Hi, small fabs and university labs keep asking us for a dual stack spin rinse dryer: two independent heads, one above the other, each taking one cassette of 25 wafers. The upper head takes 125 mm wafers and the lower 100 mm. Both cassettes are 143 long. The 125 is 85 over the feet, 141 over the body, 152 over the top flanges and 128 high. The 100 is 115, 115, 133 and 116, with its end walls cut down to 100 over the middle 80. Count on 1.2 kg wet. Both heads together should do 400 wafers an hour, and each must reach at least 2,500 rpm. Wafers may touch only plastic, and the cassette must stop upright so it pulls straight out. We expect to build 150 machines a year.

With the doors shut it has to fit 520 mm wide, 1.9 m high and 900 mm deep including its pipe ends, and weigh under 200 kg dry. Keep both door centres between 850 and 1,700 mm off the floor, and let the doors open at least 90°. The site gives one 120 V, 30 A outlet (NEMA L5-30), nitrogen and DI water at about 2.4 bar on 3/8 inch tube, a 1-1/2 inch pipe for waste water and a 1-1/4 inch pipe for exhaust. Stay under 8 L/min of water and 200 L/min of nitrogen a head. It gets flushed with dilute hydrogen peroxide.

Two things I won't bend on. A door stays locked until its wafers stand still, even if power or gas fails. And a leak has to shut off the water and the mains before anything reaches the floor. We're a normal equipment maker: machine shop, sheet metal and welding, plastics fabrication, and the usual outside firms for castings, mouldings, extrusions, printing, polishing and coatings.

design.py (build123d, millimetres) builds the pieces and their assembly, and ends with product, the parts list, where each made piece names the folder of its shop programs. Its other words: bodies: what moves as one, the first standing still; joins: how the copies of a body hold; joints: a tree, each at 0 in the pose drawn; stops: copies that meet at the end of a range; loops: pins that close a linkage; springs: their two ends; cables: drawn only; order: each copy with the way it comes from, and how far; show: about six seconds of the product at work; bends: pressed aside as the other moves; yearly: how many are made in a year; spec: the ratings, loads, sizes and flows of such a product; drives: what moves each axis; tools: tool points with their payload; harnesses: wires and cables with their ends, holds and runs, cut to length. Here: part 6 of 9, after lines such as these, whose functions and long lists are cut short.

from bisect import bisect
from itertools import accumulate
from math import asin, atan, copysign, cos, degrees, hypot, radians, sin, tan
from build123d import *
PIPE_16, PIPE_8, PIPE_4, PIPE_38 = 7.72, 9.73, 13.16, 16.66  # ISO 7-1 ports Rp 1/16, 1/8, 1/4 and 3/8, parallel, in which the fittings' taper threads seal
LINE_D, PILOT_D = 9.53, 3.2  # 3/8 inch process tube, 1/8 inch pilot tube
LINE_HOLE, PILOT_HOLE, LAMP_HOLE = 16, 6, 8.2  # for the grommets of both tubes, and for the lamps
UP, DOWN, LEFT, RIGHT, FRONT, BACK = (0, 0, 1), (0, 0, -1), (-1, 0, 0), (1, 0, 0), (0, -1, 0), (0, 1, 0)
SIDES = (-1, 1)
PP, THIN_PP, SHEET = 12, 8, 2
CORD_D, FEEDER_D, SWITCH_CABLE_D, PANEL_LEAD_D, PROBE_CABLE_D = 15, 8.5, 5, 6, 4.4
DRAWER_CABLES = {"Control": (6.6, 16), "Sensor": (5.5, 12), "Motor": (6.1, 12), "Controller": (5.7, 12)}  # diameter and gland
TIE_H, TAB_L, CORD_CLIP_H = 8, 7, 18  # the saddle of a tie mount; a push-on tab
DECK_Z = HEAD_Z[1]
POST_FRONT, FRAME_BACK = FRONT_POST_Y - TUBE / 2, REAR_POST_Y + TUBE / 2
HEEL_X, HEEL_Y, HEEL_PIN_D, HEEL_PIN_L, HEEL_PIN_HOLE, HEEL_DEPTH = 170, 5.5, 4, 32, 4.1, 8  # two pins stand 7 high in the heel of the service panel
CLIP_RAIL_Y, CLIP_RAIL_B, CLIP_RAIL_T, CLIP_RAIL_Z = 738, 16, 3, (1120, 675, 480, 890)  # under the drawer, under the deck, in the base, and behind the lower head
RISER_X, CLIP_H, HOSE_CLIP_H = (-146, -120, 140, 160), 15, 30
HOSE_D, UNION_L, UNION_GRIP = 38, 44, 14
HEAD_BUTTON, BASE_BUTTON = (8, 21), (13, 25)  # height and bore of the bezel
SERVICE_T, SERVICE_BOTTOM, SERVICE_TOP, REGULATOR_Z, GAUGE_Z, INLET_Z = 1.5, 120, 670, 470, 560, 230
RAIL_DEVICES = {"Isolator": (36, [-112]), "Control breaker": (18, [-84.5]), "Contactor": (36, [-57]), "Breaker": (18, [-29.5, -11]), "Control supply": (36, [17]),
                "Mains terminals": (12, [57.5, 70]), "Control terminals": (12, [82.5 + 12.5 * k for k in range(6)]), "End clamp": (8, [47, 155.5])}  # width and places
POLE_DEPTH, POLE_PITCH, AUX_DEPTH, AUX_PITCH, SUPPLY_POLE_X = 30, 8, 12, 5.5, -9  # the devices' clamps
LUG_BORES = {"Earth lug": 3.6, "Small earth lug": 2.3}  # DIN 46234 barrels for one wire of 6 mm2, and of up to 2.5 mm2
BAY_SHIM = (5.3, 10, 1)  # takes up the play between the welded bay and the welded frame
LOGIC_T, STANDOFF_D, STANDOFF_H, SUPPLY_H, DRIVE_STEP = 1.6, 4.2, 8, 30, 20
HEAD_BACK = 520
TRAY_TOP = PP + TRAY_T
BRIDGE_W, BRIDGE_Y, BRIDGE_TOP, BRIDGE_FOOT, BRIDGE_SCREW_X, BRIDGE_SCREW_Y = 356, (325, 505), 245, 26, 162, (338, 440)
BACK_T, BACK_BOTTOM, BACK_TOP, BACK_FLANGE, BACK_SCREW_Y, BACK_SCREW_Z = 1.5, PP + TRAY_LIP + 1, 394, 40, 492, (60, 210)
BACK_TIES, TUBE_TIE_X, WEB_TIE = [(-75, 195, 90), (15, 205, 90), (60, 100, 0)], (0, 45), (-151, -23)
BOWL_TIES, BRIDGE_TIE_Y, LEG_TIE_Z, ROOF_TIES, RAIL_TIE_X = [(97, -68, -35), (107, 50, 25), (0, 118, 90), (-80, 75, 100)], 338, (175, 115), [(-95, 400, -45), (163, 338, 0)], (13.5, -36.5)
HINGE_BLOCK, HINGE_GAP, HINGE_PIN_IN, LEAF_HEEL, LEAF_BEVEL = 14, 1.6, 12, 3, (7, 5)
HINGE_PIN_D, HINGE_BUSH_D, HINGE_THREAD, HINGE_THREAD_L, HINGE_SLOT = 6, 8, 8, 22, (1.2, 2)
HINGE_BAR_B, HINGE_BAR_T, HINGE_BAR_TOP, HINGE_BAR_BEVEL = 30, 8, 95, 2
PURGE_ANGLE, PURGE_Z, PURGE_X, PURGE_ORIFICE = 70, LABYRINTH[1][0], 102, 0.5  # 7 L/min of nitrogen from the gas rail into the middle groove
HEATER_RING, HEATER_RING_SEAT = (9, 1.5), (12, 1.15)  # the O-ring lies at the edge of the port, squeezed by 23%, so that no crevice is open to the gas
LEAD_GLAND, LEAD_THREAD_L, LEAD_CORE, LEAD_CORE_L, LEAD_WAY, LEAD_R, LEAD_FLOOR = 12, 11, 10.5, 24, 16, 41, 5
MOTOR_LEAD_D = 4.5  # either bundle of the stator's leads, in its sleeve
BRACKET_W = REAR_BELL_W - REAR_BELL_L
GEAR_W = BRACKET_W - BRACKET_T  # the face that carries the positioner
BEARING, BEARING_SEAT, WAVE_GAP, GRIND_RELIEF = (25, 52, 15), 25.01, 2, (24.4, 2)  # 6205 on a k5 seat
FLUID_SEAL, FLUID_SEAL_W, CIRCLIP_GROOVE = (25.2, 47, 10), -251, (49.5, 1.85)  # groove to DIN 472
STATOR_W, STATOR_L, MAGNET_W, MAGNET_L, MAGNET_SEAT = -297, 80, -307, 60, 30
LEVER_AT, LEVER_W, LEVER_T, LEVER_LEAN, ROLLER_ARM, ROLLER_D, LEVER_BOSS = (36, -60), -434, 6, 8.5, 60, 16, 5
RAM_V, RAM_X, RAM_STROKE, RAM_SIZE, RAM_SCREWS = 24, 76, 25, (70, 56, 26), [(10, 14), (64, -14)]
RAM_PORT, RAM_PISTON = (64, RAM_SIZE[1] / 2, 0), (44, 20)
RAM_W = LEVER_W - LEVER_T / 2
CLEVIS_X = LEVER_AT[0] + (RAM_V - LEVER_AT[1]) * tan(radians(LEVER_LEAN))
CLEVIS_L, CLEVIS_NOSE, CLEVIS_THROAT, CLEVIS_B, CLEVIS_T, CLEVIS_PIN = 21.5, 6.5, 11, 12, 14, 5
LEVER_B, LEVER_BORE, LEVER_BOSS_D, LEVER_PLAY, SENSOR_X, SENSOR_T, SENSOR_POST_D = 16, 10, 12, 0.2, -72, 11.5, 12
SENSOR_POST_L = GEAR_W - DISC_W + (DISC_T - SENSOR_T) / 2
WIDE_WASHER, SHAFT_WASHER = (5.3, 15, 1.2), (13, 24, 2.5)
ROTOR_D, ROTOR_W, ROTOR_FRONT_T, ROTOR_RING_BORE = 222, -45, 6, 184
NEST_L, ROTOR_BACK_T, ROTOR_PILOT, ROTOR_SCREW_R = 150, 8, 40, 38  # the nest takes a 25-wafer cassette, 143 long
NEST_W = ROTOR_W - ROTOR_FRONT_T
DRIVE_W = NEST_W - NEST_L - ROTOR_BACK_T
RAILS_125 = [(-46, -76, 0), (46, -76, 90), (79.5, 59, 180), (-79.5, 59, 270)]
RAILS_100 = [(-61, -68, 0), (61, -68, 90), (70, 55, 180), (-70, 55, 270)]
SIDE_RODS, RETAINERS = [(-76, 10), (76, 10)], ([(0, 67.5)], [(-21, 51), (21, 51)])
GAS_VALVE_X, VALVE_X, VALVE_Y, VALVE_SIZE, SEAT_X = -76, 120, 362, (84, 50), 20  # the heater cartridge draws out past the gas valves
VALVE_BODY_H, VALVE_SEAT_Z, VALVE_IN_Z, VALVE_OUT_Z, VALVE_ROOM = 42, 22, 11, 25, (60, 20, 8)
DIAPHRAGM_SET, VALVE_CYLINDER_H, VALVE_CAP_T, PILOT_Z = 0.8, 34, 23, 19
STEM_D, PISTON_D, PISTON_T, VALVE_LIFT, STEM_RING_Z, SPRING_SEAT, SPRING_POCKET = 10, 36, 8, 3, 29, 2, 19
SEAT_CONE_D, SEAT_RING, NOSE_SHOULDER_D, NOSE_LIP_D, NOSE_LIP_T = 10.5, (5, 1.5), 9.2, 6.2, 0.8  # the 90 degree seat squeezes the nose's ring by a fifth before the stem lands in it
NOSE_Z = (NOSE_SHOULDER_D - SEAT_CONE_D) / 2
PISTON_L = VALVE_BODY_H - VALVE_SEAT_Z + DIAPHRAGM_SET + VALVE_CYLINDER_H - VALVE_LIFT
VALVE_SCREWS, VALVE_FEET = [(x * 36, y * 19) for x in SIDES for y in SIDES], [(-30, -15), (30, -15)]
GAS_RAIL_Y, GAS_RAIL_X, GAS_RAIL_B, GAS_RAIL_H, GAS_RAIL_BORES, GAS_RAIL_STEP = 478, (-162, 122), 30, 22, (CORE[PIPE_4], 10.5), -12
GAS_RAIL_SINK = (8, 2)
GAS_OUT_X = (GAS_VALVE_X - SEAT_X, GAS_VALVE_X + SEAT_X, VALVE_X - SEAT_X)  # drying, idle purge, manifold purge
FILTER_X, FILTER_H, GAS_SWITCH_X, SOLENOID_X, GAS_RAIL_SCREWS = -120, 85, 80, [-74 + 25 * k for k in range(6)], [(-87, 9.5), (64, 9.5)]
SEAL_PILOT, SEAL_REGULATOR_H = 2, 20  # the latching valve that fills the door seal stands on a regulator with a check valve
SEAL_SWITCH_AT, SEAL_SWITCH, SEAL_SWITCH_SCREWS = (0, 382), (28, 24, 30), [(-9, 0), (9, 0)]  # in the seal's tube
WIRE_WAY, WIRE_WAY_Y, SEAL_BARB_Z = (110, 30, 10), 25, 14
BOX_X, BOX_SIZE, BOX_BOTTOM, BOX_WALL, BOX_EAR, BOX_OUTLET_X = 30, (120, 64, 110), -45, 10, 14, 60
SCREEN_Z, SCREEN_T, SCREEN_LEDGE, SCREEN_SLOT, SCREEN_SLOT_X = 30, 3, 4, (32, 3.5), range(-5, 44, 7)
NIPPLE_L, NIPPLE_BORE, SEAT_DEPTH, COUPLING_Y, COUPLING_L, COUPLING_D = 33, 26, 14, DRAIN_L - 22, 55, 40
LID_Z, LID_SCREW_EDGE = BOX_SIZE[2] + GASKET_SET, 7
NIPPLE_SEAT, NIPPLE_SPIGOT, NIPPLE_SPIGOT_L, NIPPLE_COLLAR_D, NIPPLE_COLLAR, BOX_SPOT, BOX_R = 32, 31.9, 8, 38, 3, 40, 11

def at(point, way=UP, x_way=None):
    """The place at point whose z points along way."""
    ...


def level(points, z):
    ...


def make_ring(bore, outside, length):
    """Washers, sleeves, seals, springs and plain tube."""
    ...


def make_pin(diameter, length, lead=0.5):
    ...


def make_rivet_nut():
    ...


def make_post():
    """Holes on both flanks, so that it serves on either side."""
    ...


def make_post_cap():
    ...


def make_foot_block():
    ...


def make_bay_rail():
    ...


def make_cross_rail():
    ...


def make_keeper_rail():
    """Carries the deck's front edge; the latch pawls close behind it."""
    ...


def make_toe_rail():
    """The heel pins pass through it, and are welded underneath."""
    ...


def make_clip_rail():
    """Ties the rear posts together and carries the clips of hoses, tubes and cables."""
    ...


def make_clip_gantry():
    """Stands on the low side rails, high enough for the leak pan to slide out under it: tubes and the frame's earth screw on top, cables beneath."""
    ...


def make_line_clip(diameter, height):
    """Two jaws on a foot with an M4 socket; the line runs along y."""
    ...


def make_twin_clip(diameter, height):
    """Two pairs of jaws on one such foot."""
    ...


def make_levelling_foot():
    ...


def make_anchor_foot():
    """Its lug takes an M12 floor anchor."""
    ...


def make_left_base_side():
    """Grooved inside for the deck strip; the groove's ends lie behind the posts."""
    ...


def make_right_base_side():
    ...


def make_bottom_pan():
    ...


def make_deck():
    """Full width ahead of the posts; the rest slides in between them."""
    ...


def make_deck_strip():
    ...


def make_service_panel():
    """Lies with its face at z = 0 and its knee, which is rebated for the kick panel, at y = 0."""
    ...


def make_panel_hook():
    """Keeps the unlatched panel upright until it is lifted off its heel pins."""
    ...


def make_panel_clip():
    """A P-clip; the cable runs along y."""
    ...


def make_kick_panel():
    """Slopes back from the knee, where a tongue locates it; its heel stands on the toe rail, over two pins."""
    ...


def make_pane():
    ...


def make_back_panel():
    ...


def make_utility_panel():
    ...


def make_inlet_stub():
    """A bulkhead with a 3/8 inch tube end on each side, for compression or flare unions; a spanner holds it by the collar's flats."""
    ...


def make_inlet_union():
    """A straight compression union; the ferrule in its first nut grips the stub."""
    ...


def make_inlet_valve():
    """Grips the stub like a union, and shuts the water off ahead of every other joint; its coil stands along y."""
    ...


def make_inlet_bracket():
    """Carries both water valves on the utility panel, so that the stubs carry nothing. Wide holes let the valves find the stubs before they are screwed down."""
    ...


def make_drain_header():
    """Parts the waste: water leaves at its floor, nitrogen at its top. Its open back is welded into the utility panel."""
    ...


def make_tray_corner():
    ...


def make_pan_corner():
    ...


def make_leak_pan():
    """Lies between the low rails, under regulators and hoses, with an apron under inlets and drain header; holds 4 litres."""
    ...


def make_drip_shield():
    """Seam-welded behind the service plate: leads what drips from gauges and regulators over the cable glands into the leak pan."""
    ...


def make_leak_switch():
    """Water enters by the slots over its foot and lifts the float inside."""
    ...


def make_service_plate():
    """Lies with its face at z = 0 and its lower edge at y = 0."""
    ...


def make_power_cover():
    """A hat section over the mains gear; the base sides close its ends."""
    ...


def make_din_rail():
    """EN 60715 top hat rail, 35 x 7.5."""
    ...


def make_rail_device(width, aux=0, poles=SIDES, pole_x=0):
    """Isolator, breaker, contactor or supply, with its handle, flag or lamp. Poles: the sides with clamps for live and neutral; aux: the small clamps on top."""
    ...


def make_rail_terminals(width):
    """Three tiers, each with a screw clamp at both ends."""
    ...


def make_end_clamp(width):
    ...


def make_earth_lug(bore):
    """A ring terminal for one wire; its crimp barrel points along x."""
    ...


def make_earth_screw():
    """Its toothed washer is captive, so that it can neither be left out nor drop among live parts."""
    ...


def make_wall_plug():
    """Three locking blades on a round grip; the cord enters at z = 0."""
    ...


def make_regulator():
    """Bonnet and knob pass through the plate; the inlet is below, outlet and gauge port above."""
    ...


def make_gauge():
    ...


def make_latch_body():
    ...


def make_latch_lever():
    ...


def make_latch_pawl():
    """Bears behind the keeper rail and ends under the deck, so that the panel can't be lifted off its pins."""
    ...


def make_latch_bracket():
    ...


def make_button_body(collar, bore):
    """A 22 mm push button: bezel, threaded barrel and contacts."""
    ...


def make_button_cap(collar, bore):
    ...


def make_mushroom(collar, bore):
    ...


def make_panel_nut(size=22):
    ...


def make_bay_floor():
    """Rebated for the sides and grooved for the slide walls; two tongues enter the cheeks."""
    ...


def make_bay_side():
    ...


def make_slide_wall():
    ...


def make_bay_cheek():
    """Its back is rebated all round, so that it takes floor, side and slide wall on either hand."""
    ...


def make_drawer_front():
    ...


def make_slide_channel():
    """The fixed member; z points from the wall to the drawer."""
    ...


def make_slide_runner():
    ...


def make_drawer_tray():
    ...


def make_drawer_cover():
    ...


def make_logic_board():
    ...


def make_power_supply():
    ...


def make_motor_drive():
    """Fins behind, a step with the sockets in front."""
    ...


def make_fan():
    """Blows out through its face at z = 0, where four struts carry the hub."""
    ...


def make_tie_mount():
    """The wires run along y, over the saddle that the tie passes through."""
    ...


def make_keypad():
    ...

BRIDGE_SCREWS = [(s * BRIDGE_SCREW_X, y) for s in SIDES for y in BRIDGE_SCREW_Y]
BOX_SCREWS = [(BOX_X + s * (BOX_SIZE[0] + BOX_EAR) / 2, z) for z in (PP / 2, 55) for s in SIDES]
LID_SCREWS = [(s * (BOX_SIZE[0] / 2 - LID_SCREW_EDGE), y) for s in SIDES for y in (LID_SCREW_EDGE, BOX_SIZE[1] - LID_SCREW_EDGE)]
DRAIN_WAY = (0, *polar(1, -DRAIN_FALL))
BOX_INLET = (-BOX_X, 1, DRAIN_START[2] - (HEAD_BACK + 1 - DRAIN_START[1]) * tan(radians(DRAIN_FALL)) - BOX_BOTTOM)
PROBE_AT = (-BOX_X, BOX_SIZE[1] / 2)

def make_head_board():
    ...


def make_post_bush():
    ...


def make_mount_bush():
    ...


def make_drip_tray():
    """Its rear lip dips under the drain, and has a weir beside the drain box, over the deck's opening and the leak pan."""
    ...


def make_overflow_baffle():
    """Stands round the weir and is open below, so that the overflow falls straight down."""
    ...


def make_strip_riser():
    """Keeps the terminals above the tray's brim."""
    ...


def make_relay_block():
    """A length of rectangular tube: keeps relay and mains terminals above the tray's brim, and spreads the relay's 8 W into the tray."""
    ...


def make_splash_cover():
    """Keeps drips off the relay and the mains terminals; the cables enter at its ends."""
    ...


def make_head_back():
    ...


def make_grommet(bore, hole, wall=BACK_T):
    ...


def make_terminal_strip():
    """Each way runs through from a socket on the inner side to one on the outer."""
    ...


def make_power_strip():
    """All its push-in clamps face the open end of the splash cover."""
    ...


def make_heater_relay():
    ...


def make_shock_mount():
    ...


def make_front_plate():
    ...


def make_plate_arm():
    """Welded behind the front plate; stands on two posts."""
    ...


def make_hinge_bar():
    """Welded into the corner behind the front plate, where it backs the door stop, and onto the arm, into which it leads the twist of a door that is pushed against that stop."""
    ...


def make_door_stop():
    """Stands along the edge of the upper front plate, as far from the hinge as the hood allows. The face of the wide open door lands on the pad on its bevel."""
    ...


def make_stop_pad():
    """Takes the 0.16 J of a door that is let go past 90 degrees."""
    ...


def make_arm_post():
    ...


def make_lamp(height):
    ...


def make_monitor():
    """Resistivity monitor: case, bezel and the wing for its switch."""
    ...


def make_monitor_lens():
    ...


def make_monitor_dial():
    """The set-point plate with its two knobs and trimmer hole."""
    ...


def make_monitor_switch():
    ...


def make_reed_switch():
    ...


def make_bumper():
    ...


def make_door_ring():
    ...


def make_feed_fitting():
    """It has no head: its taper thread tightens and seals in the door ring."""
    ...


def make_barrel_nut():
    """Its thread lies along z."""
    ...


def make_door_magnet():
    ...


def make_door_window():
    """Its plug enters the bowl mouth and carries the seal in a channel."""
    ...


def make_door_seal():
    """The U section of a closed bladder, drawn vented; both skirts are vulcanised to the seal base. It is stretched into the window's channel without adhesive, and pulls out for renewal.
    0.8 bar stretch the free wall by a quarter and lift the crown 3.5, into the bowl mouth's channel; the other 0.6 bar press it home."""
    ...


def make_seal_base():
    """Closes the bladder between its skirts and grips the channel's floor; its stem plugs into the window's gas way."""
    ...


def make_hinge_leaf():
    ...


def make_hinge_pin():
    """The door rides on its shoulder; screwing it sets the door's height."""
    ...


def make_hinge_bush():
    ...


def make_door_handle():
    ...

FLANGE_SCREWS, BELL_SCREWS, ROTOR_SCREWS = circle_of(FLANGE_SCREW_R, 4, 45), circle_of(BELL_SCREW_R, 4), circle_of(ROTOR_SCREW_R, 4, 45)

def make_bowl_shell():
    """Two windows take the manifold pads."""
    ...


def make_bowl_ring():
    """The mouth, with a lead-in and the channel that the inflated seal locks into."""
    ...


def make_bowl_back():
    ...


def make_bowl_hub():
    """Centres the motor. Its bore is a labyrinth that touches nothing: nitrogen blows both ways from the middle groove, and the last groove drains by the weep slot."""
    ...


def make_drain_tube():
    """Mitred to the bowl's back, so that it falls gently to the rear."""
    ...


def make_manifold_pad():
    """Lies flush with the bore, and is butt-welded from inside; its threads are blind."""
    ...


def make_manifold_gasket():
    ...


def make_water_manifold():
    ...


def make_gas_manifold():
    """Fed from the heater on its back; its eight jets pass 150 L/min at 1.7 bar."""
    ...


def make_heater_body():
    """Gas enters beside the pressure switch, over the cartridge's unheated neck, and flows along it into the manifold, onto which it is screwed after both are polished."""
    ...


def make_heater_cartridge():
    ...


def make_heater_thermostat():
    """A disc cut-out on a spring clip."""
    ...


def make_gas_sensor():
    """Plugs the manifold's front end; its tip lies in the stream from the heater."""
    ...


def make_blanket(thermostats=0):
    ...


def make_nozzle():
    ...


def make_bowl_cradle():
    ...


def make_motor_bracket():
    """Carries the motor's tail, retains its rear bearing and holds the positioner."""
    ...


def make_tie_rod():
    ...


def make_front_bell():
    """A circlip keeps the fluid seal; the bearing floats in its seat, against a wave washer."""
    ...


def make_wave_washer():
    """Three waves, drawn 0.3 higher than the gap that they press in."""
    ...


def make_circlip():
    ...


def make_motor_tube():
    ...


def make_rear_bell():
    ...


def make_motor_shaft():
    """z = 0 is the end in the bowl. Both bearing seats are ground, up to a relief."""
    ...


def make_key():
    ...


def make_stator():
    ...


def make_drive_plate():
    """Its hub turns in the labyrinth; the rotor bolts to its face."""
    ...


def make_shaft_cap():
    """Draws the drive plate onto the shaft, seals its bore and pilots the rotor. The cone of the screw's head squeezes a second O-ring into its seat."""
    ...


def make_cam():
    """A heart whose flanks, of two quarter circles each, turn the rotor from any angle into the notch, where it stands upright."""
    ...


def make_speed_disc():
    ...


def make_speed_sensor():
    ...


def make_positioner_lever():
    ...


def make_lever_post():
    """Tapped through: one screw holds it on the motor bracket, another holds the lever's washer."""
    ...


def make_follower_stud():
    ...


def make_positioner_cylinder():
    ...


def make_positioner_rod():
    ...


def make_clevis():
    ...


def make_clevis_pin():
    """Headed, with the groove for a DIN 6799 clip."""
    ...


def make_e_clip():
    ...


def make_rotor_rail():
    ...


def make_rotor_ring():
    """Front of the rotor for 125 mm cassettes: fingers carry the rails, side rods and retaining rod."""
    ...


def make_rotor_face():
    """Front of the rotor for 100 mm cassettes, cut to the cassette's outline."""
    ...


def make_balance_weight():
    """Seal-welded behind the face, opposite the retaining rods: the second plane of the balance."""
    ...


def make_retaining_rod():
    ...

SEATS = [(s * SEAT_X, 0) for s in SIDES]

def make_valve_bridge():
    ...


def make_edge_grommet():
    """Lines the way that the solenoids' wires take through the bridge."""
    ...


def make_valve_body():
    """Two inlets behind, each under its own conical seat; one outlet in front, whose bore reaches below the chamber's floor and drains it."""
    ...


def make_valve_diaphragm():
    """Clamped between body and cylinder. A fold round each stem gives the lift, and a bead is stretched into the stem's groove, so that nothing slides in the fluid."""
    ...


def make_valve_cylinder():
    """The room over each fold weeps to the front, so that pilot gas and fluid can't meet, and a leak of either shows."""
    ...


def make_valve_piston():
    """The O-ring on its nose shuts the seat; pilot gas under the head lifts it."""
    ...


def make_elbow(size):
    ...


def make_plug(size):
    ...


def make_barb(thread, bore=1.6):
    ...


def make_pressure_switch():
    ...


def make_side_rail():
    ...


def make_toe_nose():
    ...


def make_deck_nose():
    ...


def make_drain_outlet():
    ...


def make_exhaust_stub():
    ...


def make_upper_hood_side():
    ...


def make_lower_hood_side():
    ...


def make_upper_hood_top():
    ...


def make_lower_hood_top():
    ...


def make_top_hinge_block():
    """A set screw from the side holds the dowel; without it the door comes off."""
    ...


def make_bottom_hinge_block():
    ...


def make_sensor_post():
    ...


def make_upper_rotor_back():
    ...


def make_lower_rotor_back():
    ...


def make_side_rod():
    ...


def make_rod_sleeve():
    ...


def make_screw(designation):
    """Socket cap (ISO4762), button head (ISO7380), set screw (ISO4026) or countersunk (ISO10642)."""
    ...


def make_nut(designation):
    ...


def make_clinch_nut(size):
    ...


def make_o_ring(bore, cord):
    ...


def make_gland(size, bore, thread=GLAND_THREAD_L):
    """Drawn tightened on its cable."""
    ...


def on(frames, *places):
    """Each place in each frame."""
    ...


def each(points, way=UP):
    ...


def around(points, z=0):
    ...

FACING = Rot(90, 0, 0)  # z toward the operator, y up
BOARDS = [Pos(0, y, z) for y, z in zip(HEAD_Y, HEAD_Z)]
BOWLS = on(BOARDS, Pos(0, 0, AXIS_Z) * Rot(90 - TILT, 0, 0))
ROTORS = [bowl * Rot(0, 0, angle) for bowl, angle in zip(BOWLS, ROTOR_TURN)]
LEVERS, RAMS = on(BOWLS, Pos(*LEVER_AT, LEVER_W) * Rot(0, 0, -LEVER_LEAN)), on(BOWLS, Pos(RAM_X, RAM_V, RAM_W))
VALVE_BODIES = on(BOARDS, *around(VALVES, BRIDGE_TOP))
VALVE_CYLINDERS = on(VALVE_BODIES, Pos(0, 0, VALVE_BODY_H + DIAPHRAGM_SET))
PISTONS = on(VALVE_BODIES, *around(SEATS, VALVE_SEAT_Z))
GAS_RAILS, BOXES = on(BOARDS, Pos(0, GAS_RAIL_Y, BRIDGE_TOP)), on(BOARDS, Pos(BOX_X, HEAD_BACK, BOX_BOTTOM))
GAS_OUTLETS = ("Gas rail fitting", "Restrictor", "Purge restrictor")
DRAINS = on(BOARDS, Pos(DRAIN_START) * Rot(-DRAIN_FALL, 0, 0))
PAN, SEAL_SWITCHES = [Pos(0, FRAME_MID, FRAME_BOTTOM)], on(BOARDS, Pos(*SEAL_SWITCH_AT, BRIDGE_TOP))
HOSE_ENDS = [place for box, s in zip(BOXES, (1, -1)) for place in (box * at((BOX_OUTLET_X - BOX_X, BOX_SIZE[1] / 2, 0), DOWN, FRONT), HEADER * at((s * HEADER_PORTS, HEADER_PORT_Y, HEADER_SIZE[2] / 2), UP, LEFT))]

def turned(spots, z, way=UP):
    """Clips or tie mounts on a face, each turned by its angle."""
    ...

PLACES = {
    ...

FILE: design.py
    "Speed sensor": on(BOWLS, at((SENSOR_X, 0, GEAR_W - SENSOR_POST_L), DOWN, RIGHT)),
    "Sensor screw": on(BOWLS, at((SENSOR_X, 0, GEAR_W - SENSOR_POST_L - SENSOR_T), DOWN)),
    "Positioner lever": LEVERS,
    "Lever post": on(BOWLS, at((*LEVER_AT, GEAR_W), DOWN)),
    "Lever post screw": on(BOWLS, Pos(*LEVER_AT, BRACKET_W)),
    "Lever washer": on(LEVERS, at((0, 0, -LEVER_T - LEVER_PLAY), DOWN)),
    "Lever screw": on(LEVERS, at((0, 0, -LEVER_T - LEVER_PLAY - WIDE_WASHER[2]), DOWN)),
    "Follower stud": on(LEVERS, at((0, ROLLER_ARM, -LEVER_T - LEVER_BOSS), DOWN)),
    "Follower nut": on(LEVERS, Pos(0, ROLLER_ARM)),
    "Follower roller": on(LEVERS, at((0, ROLLER_ARM, -LEVER_T - LEVER_BOSS - 0.65), DOWN)),
    "Positioner cylinder": RAMS,
    "Positioner rod": RAMS,
    "Cylinder screw": on(RAMS, *each(level(RAM_SCREWS, -RAM_SIZE[2] / 2), DOWN)),
    "Cylinder barb": on(RAMS, at(RAM_PORT, BACK)),
    "Clevis": on(BOWLS, Pos(CLEVIS_X, RAM_V, RAM_W)),
    "Clevis pin": on(BOWLS, Pos(CLEVIS_X, RAM_V, RAM_W - CLEVIS_T / 2)),
    "Clevis clip": on(BOWLS, Pos(CLEVIS_X, RAM_V, RAM_W + CLEVIS_T / 2 + 0.1)),
    # rotors
    "Rotor ring": on(ROTORS[:1], Pos(0, 0, NEST_W)),
    "Rotor face": on(ROTORS[1:], Pos(0, 0, NEST_W)),
    "Balance weight": on(ROTORS[1:], Pos(0, 0, NEST_W - ROTOR_FRONT_T)),
    "Upper rotor back": on(ROTORS[:1], Pos(0, 0, DRIVE_W)),
    "Lower rotor back": on(ROTORS[1:], Pos(0, 0, DRIVE_W)),
    "Rotor rail": [rotor * Pos(x, v, NEST_W - NEST_L) * Rot(0, 0, angle) for rotor, rails in zip(ROTORS, (RAILS_125, RAILS_100)) for x, v, angle in rails],
    "Side rod": on(ROTORS[:1], *around(SIDE_RODS, NEST_W - NEST_L)),
    **{name: [rotor * place for rotor, rods in zip(ROTORS, RETAINERS) for place in around(rods, NEST_W - NEST_L)] for name in ("Retaining rod", "Rod sleeve")},
    "Rod screw": [rotor * place for rotor, rods in zip(ROTORS, RETAINERS) for place in around(rods, ROTOR_W) + each(level(rods, DRIVE_W), DOWN)],
    "Rotor screw": on(ROTORS, *around(ROTOR_SCREWS, DRIVE_W + ROTOR_BACK_T)),
    # heads: valves
    "Valve bridge": on(BOARDS, Pos(0, sum(BRIDGE_Y) / 2, TRAY_TOP)),
    "Bridge screw": on(BOARDS, *around(BRIDGE_SCREWS, TRAY_TOP + SHEET)),
    "Bridge nut": on(BOARDS, *[at((s * (BRIDGE_W / 2 - SHEET), BACK_SCREW_Y, z), (-s, 0, 0)) for s in SIDES for z in BACK_SCREW_Z]),
    "Edge grommet": on(BOARDS, Pos(0, sum(BRIDGE_Y) / 2 + WIRE_WAY_Y, BRIDGE_TOP)),
    "Bridge tie": on(BOARDS, *[at((SHEET - BRIDGE_W / 2, BRIDGE_TIE_Y, z), RIGHT, BACK) for z in LEG_TIE_Z], *turned(ROOF_TIES, BRIDGE_TOP - SHEET, DOWN),
                     *[Pos(x, BRIDGE_TIE_Y, BRIDGE_TOP) for x in TUBE_TIE_X]),
    "Rail tie": on(GAS_RAILS, *[Pos(x, -GAS_RAIL_B / 2, GAS_RAIL_H / 2) * FACING for x in RAIL_TIE_X]),
    "Valve body": VALVE_BODIES,
    "Valve diaphragm": on(VALVE_BODIES, Pos(0, 0, VALVE_BODY_H)),
    "Valve cylinder": VALVE_CYLINDERS,
    "Valve piston": PISTONS,
    "Seat O-ring": on(PISTONS, Pos(0, 0, NOSE_Z - SEAT_RING[1] / 2)),
    "Stem O-ring": on(PISTONS, Pos(0, 0, STEM_RING_Z)),
    "Piston O-ring": on(PISTONS, Pos(0, 0, PISTON_L - PISTON_T / 2)),
    "Valve spring": on(PISTONS, Pos(0, 0, PISTON_L - SPRING_SEAT)),
    "Valve cap": on(VALVE_CYLINDERS, Pos(0, 0, VALVE_CYLINDER_H)),
    "Valve screw": on(VALVE_CYLINDERS, *around(VALVE_SCREWS, VALVE_CYLINDER_H + VALVE_CAP_T)),
    "Valve foot screw": on(VALVE_BODIES, *each(level(VALVE_FEET, -SHEET), DOWN)),
    **{name: on(VALVE_BODIES[k::2], *each([(x, VALVE_SIZE[1] / 2, VALVE_IN_Z) for x, _ in SEATS], BACK)) for k, name in enumerate(("Valve fitting", "Check valve"))},
    "Valve elbow": [body * at((0, -VALVE_SIZE[1] / 2, VALVE_OUT_Z), FRONT, (DOWN, UP)[k % 2]) for k, body in enumerate(VALVE_BODIES)],
    "Pilot barb": on(VALVE_CYLINDERS, *each([(x, VALVE_SIZE[1] / 2, PILOT_Z) for x, _ in SEATS], BACK)),
    "Gas rail": GAS_RAILS,
    "Gas rail screw": on(GAS_RAILS, *around(GAS_RAIL_SCREWS, GAS_RAIL_H - GAS_RAIL_SINK[1])),
    "Gas rail nut": on(GAS_RAILS, *each(level(GAS_RAIL_SCREWS, -SHEET), DOWN)),
    "Gas rail plug": on(GAS_RAILS, *[at((x, 0, GAS_RAIL_H / 2), (s, 0, 0)) for x, s in zip(GAS_RAIL_X, SIDES)]),
    **{name: on(GAS_RAILS, at((x, -GAS_RAIL_B / 2, GAS_RAIL_H / 2), FRONT)) for name, x in zip(GAS_OUTLETS, GAS_OUT_X)},
    "Seal regulator": on(GAS_RAILS, Pos(SOLENOID_X[SEAL_PILOT], 0, GAS_RAIL_H)),
    "Seal valve": on(GAS_RAILS, Pos(SOLENOID_X[SEAL_PILOT], 0, GAS_RAIL_H + SEAL_REGULATOR_H)),
    "Seal pressure switch": SEAL_SWITCHES,
    "Seal switch screw": on(SEAL_SWITCHES, *each(level(SEAL_SWITCH_SCREWS, -SHEET), DOWN)),
    "Solenoid": on(GAS_RAILS, *[Pos(x, 0, GAS_RAIL_H) for k, x in enumerate(SOLENOID_X) if k != SEAL_PILOT]),
    "Purge orifice": on(GAS_RAILS, Pos(PURGE_X, 0, GAS_RAIL_H)),
    "Supply pressure switch": on(GAS_RAILS, Pos(GAS_SWITCH_X, 0, GAS_RAIL_H)),
    "Gas filter": on(GAS_RAILS, Pos(FILTER_X, 0, GAS_RAIL_H)),
    "Filter elbow": on(GAS_RAILS, Pos(FILTER_X, 0, GAS_RAIL_H + FILTER_H)),
    # heads: drain
    "Drain box": BOXES,
    "Lid gasket": on(BOXES, Pos(0, 0, BOX_SIZE[2])),
    "Drain lid": on(BOXES, Pos(0, 0, LID_Z)),
    "Drain screen": on(BOXES, Pos(0, 0, SCREEN_Z)),
    "Probe cup": on(BOXES, Pos(*PROBE_AT, SCREEN_Z + SCREEN_T)),
    "Probe": on(BOXES, Pos(*PROBE_AT, LID_Z + THIN_PP)),
    "Lid screw": on(BOXES, *around(LID_SCREWS, LID_Z + THIN_PP)),
    "Box screw": on(BOARDS, *each([(x, HEAD_BACK + THIN_PP, z) for x, z in BOX_SCREWS[:2]], BACK)),
    "Box top screw": on(BOARDS, *each([(x, HEAD_BACK + THIN_PP, z) for x, z in BOX_SCREWS[2:]], BACK)),
    "Box nut": on(BOARDS, *each([(x, HEAD_BACK - BACK_T, z) for x, z in BOX_SCREWS[2:]], FRONT)),
    "Hose nipple": [place for h, box in enumerate(BOXES) for place in (box * at(BOX_INLET, -Vector(DRAIN_WAY)), *HOSE_ENDS[2 * h:2 * h + 2])],
    "Hose cuff": on(HOSE_ENDS, Pos(0, 0, NIPPLE_COLLAR)),
    "Cuff clamp": on(HOSE_ENDS, Pos(0, 0, 12)),
    "Drain coupling": on(DRAINS, at((0, COUPLING_Y, 0), BACK)),
    "Hose clamp": on(DRAINS, *[Pos(0, COUPLING_Y + y) * FACING for y in (14, COUPLING_L - 5)]),
}
FRAME_GRIPS = {"Side screw": PP, "Pan screw": PP, "Deck screw": PP, "Ledge screw": PP, "Back panel screw": PP, "Bay screw": PP + BAY_SHIM[2], "Service plate screw": SERVICE_T, "Upper head screw": TRAY_TOP, "Lower head screw": TRAY_TOP + PP}
PLACES["Rivet nut"] = [place * Pos(0, 0, -grip) for name, grip in FRAME_GRIPS.items() for place in PLACES[name]]
PLACES["Bay shim"] = on(PLACES["Bay screw"], Pos(0, 0, -FRAME_GRIPS["Bay screw"]))
CLIPS = {"Tube clip": (LINE_D, HOSE_CLIP_H), "Hose clip": (HOSE_D, HOSE_CLIP_H), "Cord clip": (CORD_D, CORD_CLIP_H), "Feeder clip": (FEEDER_D, CLIP_H), "Cable clip": (SWITCH_CABLE_D, CLIP_H),
         "Twin feeder clip": (FEEDER_D, HOSE_CLIP_H), "Twin cable clip": (SWITCH_CABLE_D, HOSE_CLIP_H), "Twin harness clip": (DRAWER_CABLES["Motor"][0], CLIP_H)}  # bore and height
CLIP_SCREWS = {CLIP_RAIL_T: "Clip screw", SERVICE_T: "Plate clip screw", PP: "Deck clip screw"}


def clip_seat(place):
    """The thickness of what a clip is screwed to: service plate, deck, or a bar."""
    return SERVICE_T if round(place.position.Y) == POST_FRONT else PP if round(place.position.Z) == DECK_Z - PP else CLIP_RAIL_T


for seat, screw in CLIP_SCREWS.items():
    PLACES[screw] = [place * at((0, 0, -seat), DOWN) for name in CLIPS for place in PLACES[name] if clip_seat(place) == seat]

SCREWS = {
    "Clip screw": "ISO7380 M4x10",
    "Plate clip screw": "ISO7380 M4x8",
    "Deck clip screw": "ISO10642 M4x20",
    "Duct screw": "ISO7380 M4x6",
    "Trough screw": "ISO10642 M3x10",
    "Tow arm screw": "ISO7380 M4x8",
    "Side screw": "ISO7380 M5x25",
    "Pan screw": "ISO7380 M5x25",
    "Deck screw": "ISO7380 M5x25",
    "Ledge screw": "ISO10642 M5x25",
    "Back panel screw": "ISO7380 M5x25",
    "Inlet bracket screw": "ISO7380 M5x20",
    "Inlet valve screw": "ISO7380 M4x12",
    "Service plate screw": "ISO7380 M5x12",
    "DIN rail screw": "ISO7380 M4x6",
    "Power cover screw": "ISO7380 M4x6",
    "Pane screw": "ISO7380 M3x12",
    "Hook screw": "ISO4762 M5x6",
    "Panel clip screw": "ISO7380 M3x8",
    "Pawl screw": "ISO4762 M4x14",
    "Latch screw": "ISO4762 M4x10",
    "Bay screw": "ISO7380 M5x25",
    "Channel screw": "ISO7380 M4x16",
    "Runner screw": "ISO7380 M4x6",
    "Drawer front screw": "ISO7380 M3x8",
    "Drawer cover screw": "ISO7380 M3x5",
    "Logic board screw": "ISO7380 M3x6",
    "Module screw": "ISO7380 M3x6",
    "Fan screw": "ISO7380 M3x16",
    "Upper head screw": "ISO4762 M5x25",
    "Lower head screw": "ISO4762 M5x35",
    "Hood screw": "ISO7380 M4x20",
    "Head back screw": "ISO7380 M5x8",
    "Terminal screw": "ISO4762 M4x40",
    "Splash cover screw": "ISO7380 M4x12",
    "Mount screw": "ISO4762 M6x16",
    "Post foot screw": "ISO4762 M5x20",
    "Arm screw": "ISO4762 M5x25",
    "Monitor screw": "ISO7380 M3x6",
    "Window screw": "ISO4762 M5x20",
    "Magnet screw": "ISO10642 M3x10",
    "Leaf screw": "ISO4762 M5x40",
    "Dowel screw": "ISO4026 M4x4",
    "Handle screw": "ISO7380 M4x12",
    "Manifold screw": "ISO4762 M4x30",
    "Heater screw": "ISO4762 M4x30",
    "Front bell screw": "ISO4762 M5x40",
    "Rear bell screw": "ISO4762 M5x40",
    "Flange screw": "ISO4762 M6x20",
    "Tie rod screw": "ISO4762 M6x16",
    "Shaft screw": "ISO10642 M8x25",
    "Sensor screw": "ISO4762 M4x50",
    "Lever post screw": "ISO4762 M5x10",
    "Lever screw": "ISO4762 M5x8",
    "Cylinder screw": "ISO4762 M4x30",
    "Rod screw": "ISO7380 M5x16",
    "Rotor screw": "ISO10642 M6x16",
    "Bridge screw": "ISO4762 M4x12",
    "Valve screw": "ISO4762 M4x70",
    "Valve foot screw": "ISO4762 M4x12",
    "Gas rail screw": "ISO4762 M4x25",
    "Seal switch screw": "ISO7380 M3x6",
    "Lid screw": "ISO7380 M4x20",
    "Box screw": "ISO7380 M4x20",
    "Box top screw": "ISO7380 M4x12",
}
LOCKED_SCREWS = ("Pawl screw", "Tow arm screw", "Mount screw", "Post foot screw", "Arm screw", "Leaf screw", "Dowel screw", "Manifold screw", "Heater screw", "Front bell screw", "Rear bell screw", "Flange screw", "Tie rod screw", "Shaft screw",
                 "Sensor screw", "Lever post screw", "Lever screw", "Cylinder screw", "Rod screw", "Rotor screw")  # they turn or shake


def copies_of(name, piece):
    return [place * piece for place in PLACES[name]]


def screws(name):
    return copies_of(name, make_screw(SCREWS[name]))


if __name__ == "__main__":
    assembly = Compound(children=[
        *copies_of("Post", make_post()),  # Post
        *copies_of("Post cap", make_post_cap()),  # Post cap
        *copies_of("Foot block", make_foot_block()),  # Foot block
        *copies_of("Side rail", make_side_rail()),  # Side rail
        *copies_of("Bay rail", make_bay_rail()),  # Bay rail
        *copies_of("Toe nose", make_toe_nose()),  # Toe nose
        *copies_of("Deck nose", make_deck_nose()),  # Deck nose
        *copies_of("Cross rail", make_cross_rail()),  # Cross rail
        *copies_of("Keeper rail", make_keeper_rail()),  # Keeper rail
        *copies_of("Toe rail", make_toe_rail()),  # Toe rail
        *copies_of("Heel pin", make_pin(HEEL_PIN_D, HEEL_PIN_L, 0.4)),  # Heel pin
        *copies_of("Clip rail", make_clip_rail()),  # Clip rail
        *copies_of("Clip gantry", make_clip_gantry()),  # Clip gantry
        *copies_of("Tube clip", make_line_clip(*CLIPS["Tube clip"])),  # Tube clip
        *copies_of("Hose clip", make_line_clip(*CLIPS["Hose clip"])),  # Hose clip
        *copies_of("Cord clip", make_line_clip(*CLIPS["Cord clip"])),  # Cord clip
        *copies_of("Feeder clip", make_line_clip(*CLIPS["Feeder clip"])),  # Feeder clip
        *copies_of("Cable clip", make_line_clip(*CLIPS["Cable clip"])),  # Cable clip
        *copies_of("Twin feeder clip", make_twin_clip(*CLIPS["Twin feeder clip"])),  # Twin feeder clip
        *copies_of("Twin cable clip", make_twin_clip(*CLIPS["Twin cable clip"])),  # Twin cable clip
        *copies_of("Twin harness clip", make_twin_clip(*CLIPS["Twin harness clip"])),  # Twin harness clip
        *screws("Deck clip screw"),  # Deck clip screw
        *screws("Clip screw"),  # Clip screw
        *screws("Plate clip screw"),  # Plate clip screw

        *copies_of("Levelling foot", make_levelling_foot()),  # Levelling foot
        *copies_of("Anchor foot", make_anchor_foot()),  # Anchor foot
        *copies_of("Foot nut", make_nut("ISO4035 M12")),  # Foot nut
        *copies_of("Rivet nut", make_rivet_nut()),  # Rivet nut
        *copies_of("Left base side", make_left_base_side()),  # Left base side
        *copies_of("Right base side", make_right_base_side()),  # Right base side
        *copies_of("Deck strip", make_deck_strip()),  # Deck strip
        *screws("Side screw"),  # Side screw
        *copies_of("Bottom pan", make_bottom_pan()),  # Bottom pan
        *screws("Pan screw"),  # Pan screw
        *copies_of("Deck", make_deck()),  # Deck
        *screws("Deck screw"),  # Deck screw
        *screws("Ledge screw"),  # Ledge screw
        *copies_of("Back panel", make_back_panel()),  # Back panel
        *copies_of("Utility panel", make_utility_panel()),  # Utility panel
        *screws("Back panel screw"),  # Back panel screw
        *copies_of("Inlet stub", make_inlet_stub()),  # Inlet stub
        *copies_of("Inlet union", make_inlet_union()),  # Inlet union
        *copies_of("Inlet valve", make_inlet_valve()),  # Inlet valve
        *copies_of("Inlet nut", make_nut("ISO4035 M16x1.5")),  # Inlet nut
        *copies_of("Inlet bracket", make_inlet_bracket()),  # Inlet bracket
        *copies_of("Inlet bracket nut", make_clinch_nut(5)),  # Inlet bracket nut
        *copies_of("Inlet bracket washer", make_ring(*WIDE_WASHER)),  # Inlet bracket washer
        *screws("Inlet bracket screw"),  # Inlet bracket screw
        *screws("Inlet valve screw"),  # Inlet valve screw
        *copies_of("Mains plug", make_wall_plug()),  # Mains plug
        *copies_of("Earth lug", make_earth_lug(LUG_BORES["Earth lug"])),  # Earth lug
        *copies_of("Small earth lug", make_earth_lug(LUG_BORES["Small earth lug"])),  # Small earth lug
        *copies_of("Earth screw", make_earth_screw()),  # Earth screw
        *copies_of("Earth nut", make_clinch_nut(4)),  # Earth nut
        *copies_of("Drain header", make_drain_header()),  # Drain header
        *copies_of("Drain outlet", make_drain_outlet()),  # Drain outlet
        *copies_of("Exhaust stub", make_exhaust_stub()),  # Exhaust stub
        *copies_of("Leak pan", make_leak_pan()),  # Leak pan
        *copies_of("Pan corner", make_pan_corner()),  # Pan corner
        *copies_of("Pan leak switch", make_leak_switch()),  # Pan leak switch
        *copies_of("Service plate", make_service_plate()),  # Service plate
        *copies_of("Drip shield", make_drip_shield()),  # Drip shield
        *copies_of("Service plate nut", make_clinch_nut(4)),  # Service plate nut
        *screws("Service plate screw"),  # Service plate screw
        *copies_of("Gas regulator", make_regulator()),  # Gas regulator
        *copies_of("Water regulator", make_regulator()),  # Water regulator
        *copies_of("Regulator nut", make_panel_nut()),  # Regulator nut
        *copies_of("Gauge", make_gauge()),  # Gauge
        *copies_of("Gauge nut", make_nut("ISO4035 M16x1.5")),  # Gauge nut
        *copies_of("DIN rail", make_din_rail()),  # DIN rail
        *screws("DIN rail screw"),  # DIN rail screw
        *copies_of("Isolator", make_rail_device(RAIL_DEVICES["Isolator"][0])),  # Isolator
        *copies_of("Contactor", make_rail_device(RAIL_DEVICES["Contactor"][0], 6)),  # Contactor
        *copies_of("Breaker", make_rail_device(RAIL_DEVICES["Breaker"][0])),  # Breaker
        *copies_of("Control breaker", make_rail_device(RAIL_DEVICES["Control breaker"][0])),  # Control breaker
        *copies_of("Control supply", make_rail_device(RAIL_DEVICES["Control supply"][0], 4, [-1], SUPPLY_POLE_X)),  # Control supply
        *copies_of("Mains terminals", make_rail_terminals(RAIL_DEVICES["Mains terminals"][0])),  # Mains terminals
        *copies_of("End clamp", make_end_clamp(RAIL_DEVICES["End clamp"][0])),  # End clamp
        *copies_of("Power cover", make_power_cover()),  # Power cover
        *screws("Power cover screw"),  # Power cover screw
        *copies_of("Service panel", make_service_panel()),  # Service panel
        *copies_of("Kick panel", make_kick_panel()),  # Kick panel
        *copies_of("Panel hook", make_panel_hook()),  # Panel hook
        *screws("Hook screw"),  # Hook screw
        *copies_of("Panel clip", make_panel_clip()),  # Panel clip
        *screws("Panel clip screw"),  # Panel clip screw
        *copies_of("Pane", make_pane()),  # Pane
        *screws("Pane screw"),  # Pane screw
        *copies_of("Latch body", make_latch_body()),  # Latch body
        *copies_of("Latch lever", make_latch_lever()),  # Latch lever
        *copies_of("Latch pawl", make_latch_pawl()),  # Latch pawl
        *screws("Pawl screw"),  # Pawl screw
        *copies_of("Latch bracket", make_latch_bracket()),  # Latch bracket
        *screws("Latch screw"),  # Latch screw
        *copies_of("Emergency switch", make_button_body(*BASE_BUTTON)),  # Emergency switch
        *copies_of("Emergency button", make_mushroom(*BASE_BUTTON)),  # Emergency button
        *copies_of("Off switch", make_button_body(*BASE_BUTTON)),  # Off switch
        *copies_of("Off button", make_button_cap(*BASE_BUTTON)),  # Off button
        *copies_of("On switch", make_button_body(*BASE_BUTTON)),  # On switch
        *copies_of("On button", make_button_cap(*BASE_BUTTON)),  # On button
        *copies_of("Base button nut", make_panel_nut()),  # Base button nut
        *copies_of("Bay floor", make_bay_floor()),  # Bay floor
        *copies_of("Bay side", make_bay_side()),  # Bay side
        *copies_of("Slide wall", make_slide_wall()),  # Slide wall
        *copies_of("Bay cheek", make_bay_cheek()),  # Bay cheek
        *screws("Bay screw"),  # Bay screw
        *copies_of("Bay shim", make_ring(*BAY_SHIM)),  # Bay shim
        *copies_of("Slide channel", make_slide_channel()),  # Slide channel
        *copies_of("Slide runner", make_slide_runner()),  # Slide runner
        *screws("Channel screw"),  # Channel screw
        *screws("Runner screw"),  # Runner screw
        *copies_of("Drawer front", make_drawer_front()),  # Drawer front
        *copies_of("Drawer tray", make_drawer_tray()),  # Drawer tray
        *screws("Drawer front screw"),  # Drawer front screw
        *copies_of("Drawer cover", make_drawer_cover()),  # Drawer cover
        *screws("Drawer cover screw"),  # Drawer cover screw
        *copies_of("Drawer cover nut", make_clinch_nut(3)),  # Drawer cover nut
        *copies_of("Standoff", make_ring(3, STANDOFF_D, STANDOFF_H)),  # Standoff
        *copies_of("Logic board", make_logic_board()),  # Logic board
        *screws("Logic board screw"),  # Logic board screw
        *copies_of("Power supply", make_power_supply()),  # Power supply
        *copies_of("Tie mount", make_tie_mount()),  # Tie mount
        *copies_of("Motor drive", make_motor_drive()),  # Motor drive
        *screws("Module screw"),  # Module screw
        *copies_of("Fan", make_fan()),  # Fan
        *screws("Fan screw"),  # Fan screw
        *copies_of("Fan nut", make_nut("ISO10511 M3")),  # Fan nut
        *copies_of("Keypad", make_keypad()),  # Keypad
        *copies_of("Head board", make_head_board()),  # Head board
        *copies_of("Post bush", make_post_bush()),  # Post bush
        *copies_of("Mount bush", make_mount_bush()),  # Mount bush
        *copies_of("Drip tray", make_drip_tray()),  # Drip tray
        *copies_of("Tray corner", make_tray_corner()),  # Tray corner
        *copies_of("Overflow baffle", make_overflow_baffle()),  # Overflow baffle
        *screws("Upper head screw"),  # Upper head screw
        *screws("Lower head screw"),  # Lower head screw
        *copies_of("Upper hood side", make_upper_hood_side()),  # Upper hood side
        *copies_of("Lower hood side", make_lower_hood_side()),  # Lower hood side
        *copies_of("Upper hood top", make_upper_hood_top()),  # Upper hood top
        *copies_of("Lower hood top", make_lower_hood_top()),  # Lower hood top
        *screws("Hood screw"),  # Hood screw
        *copies_of("Head back", make_head_back()),  # Head back
        *screws("Head back screw"),  # Head back screw
        *copies_of("Line grommet", make_grommet(LINE_D, LINE_HOLE)),  # Line grommet
        *copies_of("Strip riser", make_strip_riser()),  # Strip riser
        *copies_of("Relay block", make_relay_block()),  # Relay block
        *copies_of("Tray leak switch", make_leak_switch()),  # Tray leak switch
        *copies_of("Terminal strip", make_terminal_strip()),  # Terminal strip
        *copies_of("Heater relay", make_heater_relay()),  # Heater relay
        *screws("Terminal screw"),  # Terminal screw
        *copies_of("Power strip", make_power_strip()),  # Power strip
        *copies_of("Splash cover", make_splash_cover()),  # Splash cover
        *screws("Splash cover screw"),  # Splash cover screw
        *copies_of("Shock mount", make_shock_mount()),  # Shock mount
        *screws("Mount screw"),  # Mount screw
        *copies_of("Mount nut", make_nut("ISO7040 M6")),  # Mount nut
        *copies_of("Front plate", make_front_plate()),  # Front plate
        *copies_of("Hinge bar", make_hinge_bar()),  # Hinge bar
        *copies_of("Door stop", make_door_stop()),  # Door stop
        *copies_of("Stop pad", make_stop_pad()),  # Stop pad
        *copies_of("Plate arm", make_plate_arm()),  # Plate arm
        *copies_of("Arm post", make_arm_post()),  # Arm post
        *screws("Post foot screw"),  # Post foot screw
        *screws("Arm screw"),  # Arm screw
        *copies_of("Heater lamp", make_lamp(8)),  # Heater lamp
        *copies_of("Power lamp", make_lamp(8)),  # Power lamp
        *copies_of("Door lamp", make_lamp(8)),  # Door lamp
        *copies_of("Spare lamp", make_lamp(3)),  # Spare lamp
        *copies_of("Lamp nut", make_nut("ISO4035 M8x0.75")),  # Lamp nut
        *copies_of("Start switch", make_button_body(*HEAD_BUTTON)),  # Start switch
        *copies_of("Upper start button", make_button_cap(*HEAD_BUTTON)),  # Upper start button
        *copies_of("Lower start button", make_button_cap(*HEAD_BUTTON)),  # Lower start button
        *copies_of("Stop switch", make_button_body(*HEAD_BUTTON)),  # Stop switch
        *copies_of("Stop button", make_button_cap(*HEAD_BUTTON)),  # Stop button
        *copies_of("Head button nut", make_panel_nut()),  # Head button nut
        *copies_of("Monitor", make_monitor()),  # Monitor
        *copies_of("Monitor lens", make_monitor_lens()),  # Monitor lens
        *copies_of("Monitor dial", make_monitor_dial()),  # Monitor dial
        *copies_of("Monitor switch", make_monitor_switch()),  # Monitor switch
        *screws("Monitor screw"),  # Monitor screw
        *copies_of("Feed grommet", make_grommet(PILOT_D, PILOT_HOLE, SHEET + HINGE_BAR_T)),  # Feed grommet
        *copies_of("Reed switch", make_reed_switch()),  # Reed switch
        *copies_of("Front tie", make_tie_mount()),  # Front tie
        *copies_of("Door bumper", make_bumper()),  # Door bumper
        *copies_of("Door ring", make_door_ring()),  # Door ring
        *copies_of("Door window", make_door_window()),  # Door window
        *copies_of("Door seal", make_door_seal()),  # Door seal
        *copies_of("Seal base", make_seal_base()),  # Seal base
        *screws("Window screw"),  # Window screw
        *copies_of("Feed O-ring", make_o_ring(4, 1.5)),  # Feed O-ring
        *copies_of("Feed fitting", make_feed_fitting()),  # Feed fitting
        *copies_of("Door magnet", make_door_magnet()),  # Door magnet
        *screws("Magnet screw"),  # Magnet screw
        *copies_of("Hinge leaf", make_hinge_leaf()),  # Hinge leaf
        *screws("Leaf screw"),  # Leaf screw
        *copies_of("Barrel nut", make_barrel_nut()),  # Barrel nut
        *copies_of("Hinge bush", make_hinge_bush()),  # Hinge bush
        *copies_of("Top hinge block", make_top_hinge_block()),  # Top hinge block
        *copies_of("Bottom hinge block", make_bottom_hinge_block()),  # Bottom hinge block
        *copies_of("Hinge dowel", make_pin(HINGE_PIN_D, HINGE_BLOCK + HINGE_PIN_IN, 0.6)),  # Hinge dowel
        *screws("Dowel screw"),  # Dowel screw
        *copies_of("Hinge pin", make_hinge_pin()),  # Hinge pin
        *copies_of("Hinge nut", make_nut("ISO4035 M8")),  # Hinge nut
        *copies_of("Door handle", make_door_handle()),  # Door handle
        *screws("Handle screw"),  # Handle screw
        *copies_of("Bowl shell", make_bowl_shell()),  # Bowl shell
        *copies_of("Bowl ring", make_bowl_ring()),  # Bowl ring
        *copies_of("Bowl back", make_bowl_back()),  # Bowl back
        *copies_of("Bowl hub", make_bowl_hub()),  # Bowl hub
        *copies_of("Drain tube", make_drain_tube()),  # Drain tube
        *copies_of("Bowl cradle", make_bowl_cradle()),  # Bowl cradle
        *copies_of("Purge barb", make_barb(4)),  # Purge barb
        *copies_of("Manifold pad", make_manifold_pad()),  # Manifold pad
        *copies_of("Manifold gasket", make_manifold_gasket()),  # Manifold gasket
        *screws("Manifold screw"),  # Manifold screw
        *copies_of("Water manifold", make_water_manifold()),  # Water manifold
        *copies_of("Nozzle", make_nozzle()),  # Nozzle
        *copies_of("Water plug", make_plug(PIPE_4)),  # Water plug
        *copies_of("Spray fitting", make_elbow(PIPE_4)),  # Spray fitting
        *copies_of("Gas manifold", make_gas_manifold()),  # Gas manifold
        *copies_of("Gas plug", make_plug(PIPE_38)),  # Gas plug
        *copies_of("Gas sensor", make_gas_sensor()),  # Gas sensor
        *copies_of("Heater body", make_heater_body()),  # Heater body
        *copies_of("Heater O-ring", make_o_ring(*HEATER_RING)),  # Heater O-ring
        *screws("Heater screw"),  # Heater screw
        *copies_of("Heater cartridge", make_heater_cartridge()),  # Heater cartridge
        *copies_of("Heater thermostat", make_heater_thermostat()),  # Heater thermostat
        *copies_of("Heater elbow", make_elbow(PIPE_8)),  # Heater elbow
        *copies_of("Heater pressure switch", make_pressure_switch()),  # Heater pressure switch
        *copies_of("Switched blanket", make_blanket(2)),  # Switched blanket
        *copies_of("Plain blanket", make_blanket(1)),  # Plain blanket
        *copies_of("Bowl tie", make_tie_mount()),  # Bowl tie
        *copies_of("Front bell", make_front_bell()),  # Front bell
        *copies_of("Motor tube", make_motor_tube()),  # Motor tube
        *copies_of("Rear bell", make_rear_bell()),  # Rear bell
        *copies_of("Motor gland", make_gland(LEAD_GLAND, MOTOR_LEAD_D)),  # Motor gland
        *copies_of("Motor bracket", make_motor_bracket()),  # Motor bracket
        *screws("Front bell screw"),  # Front bell screw
        *screws("Rear bell screw"),  # Rear bell screw
        *screws("Flange screw"),  # Flange screw
        *copies_of("Tie rod", make_tie_rod()),  # Tie rod
        *screws("Tie rod screw"),  # Tie rod screw
        *copies_of("Motor stator", make_stator()),  # Motor stator
        *copies_of("Motor magnets", make_ring(MAGNET_SEAT + 0.05, 60, MAGNET_L)),  # Motor magnets
        *copies_of("Motor shaft", make_motor_shaft()),  # Motor shaft
        *copies_of("Bearing outer ring", make_ring(34, *BEARING[1:])),  # Bearing outer ring
        *copies_of("Bearing inner ring", make_ring(BEARING[0], 33.6, BEARING[2])),  # Bearing inner ring
        *copies_of("Fluid seal", make_ring(*FLUID_SEAL)),  # Fluid seal
        *copies_of("Seal circlip", make_circlip()),  # Seal circlip
        *copies_of("Wave washer", make_wave_washer()),  # Wave washer
        *copies_of("Key", make_key()),  # Key
        *copies_of("Drive plate", make_drive_plate()),  # Drive plate
        *copies_of("Shaft cap", make_shaft_cap()),  # Shaft cap
        *copies_of("Cap O-ring", make_o_ring(30, 2)),  # Cap O-ring
        *copies_of("Screw O-ring", make_o_ring(10, 1.5)),  # Screw O-ring
        *screws("Shaft screw"),  # Shaft screw
        *copies_of("Cam", make_cam()),  # Cam
        *copies_of("Speed disc", make_speed_disc()),  # Speed disc
        *copies_of("Shaft washer", make_ring(*SHAFT_WASHER)),  # Shaft washer
        *copies_of("Shaft nut", make_nut("ISO7040 M12")),  # Shaft nut
        *copies_of("Sensor post", make_sensor_post()),  # Sensor post
        *copies_of("Speed sensor", make_speed_sensor()),  # Speed sensor
        *screws("Sensor screw"),  # Sensor screw
        *copies_of("Positioner lever", make_positioner_lever()),  # Positioner lever
        *copies_of("Lever post", make_lever_post()),  # Lever post
        *screws("Lever post screw"),  # Lever post screw
        *copies_of("Lever washer", make_ring(*WIDE_WASHER)),  # Lever washer
        *screws("Lever screw"),  # Lever screw
        *copies_of("Follower stud", make_follower_stud()),  # Follower stud
        *copies_of("Follower nut", make_nut("ISO4035 M6")),  # Follower nut
        *copies_of("Follower roller", make_ring(8.05, ROLLER_D, 10.9)),  # Follower roller
        *copies_of("Positioner cylinder", make_positioner_cylinder()),  # Positioner cylinder
        *copies_of("Positioner rod", make_positioner_rod()),  # Positioner rod
        *screws("Cylinder screw"),  # Cylinder screw
        *copies_of("Cylinder barb", make_barb(4)),  # Cylinder barb
        *copies_of("Clevis", make_clevis()),  # Clevis
        *copies_of("Clevis pin", make_clevis_pin()),  # Clevis pin
        *copies_of("Clevis clip", make_e_clip()),  # Clevis clip
        *copies_of("Rotor ring", make_rotor_ring()),  # Rotor ring
        *copies_of("Rotor face", make_rotor_face()),  # Rotor face
        *copies_of("Balance weight", make_balance_weight()),  # Balance weight
        *copies_of("Upper rotor back", make_upper_rotor_back()),  # Upper rotor back
        *copies_of("Lower rotor back", make_lower_rotor_back()),  # Lower rotor back
        *copies_of("Rotor rail", make_rotor_rail()),  # Rotor rail
        *copies_of("Side rod", make_side_rod()),  # Side rod
        *copies_of("Retaining rod", make_retaining_rod()),  # Retaining rod
        *copies_of("Rod sleeve", make_rod_sleeve()),  # Rod sleeve
        *screws("Rod screw"),  # Rod screw
        *screws("Rotor screw"),  # Rotor screw
        *copies_of("Valve bridge", make_valve_bridge()),  # Valve bridge
        *screws("Bridge screw"),  # Bridge screw
        *copies_of("Bridge nut", make_clinch_nut(5)),  # Bridge nut
        *copies_of("Edge grommet", make_edge_grommet()),  # Edge grommet
        *copies_of("Bridge tie", make_tie_mount()),  # Bridge tie
        *copies_of("Valve body", make_valve_body()),  # Valve body
        *copies_of("Valve diaphragm", make_valve_diaphragm()),  # Valve diaphragm
        *copies_of("Valve cylinder", make_valve_cylinder()),  # Valve cylinder
        *copies_of("Valve piston", make_valve_piston()),  # Valve piston
        *copies_of("Seat O-ring", make_o_ring(*SEAT_RING)),  # Seat O-ring
        *copies_of("Stem O-ring", make_o_ring(7, 1.5)),  # Stem O-ring
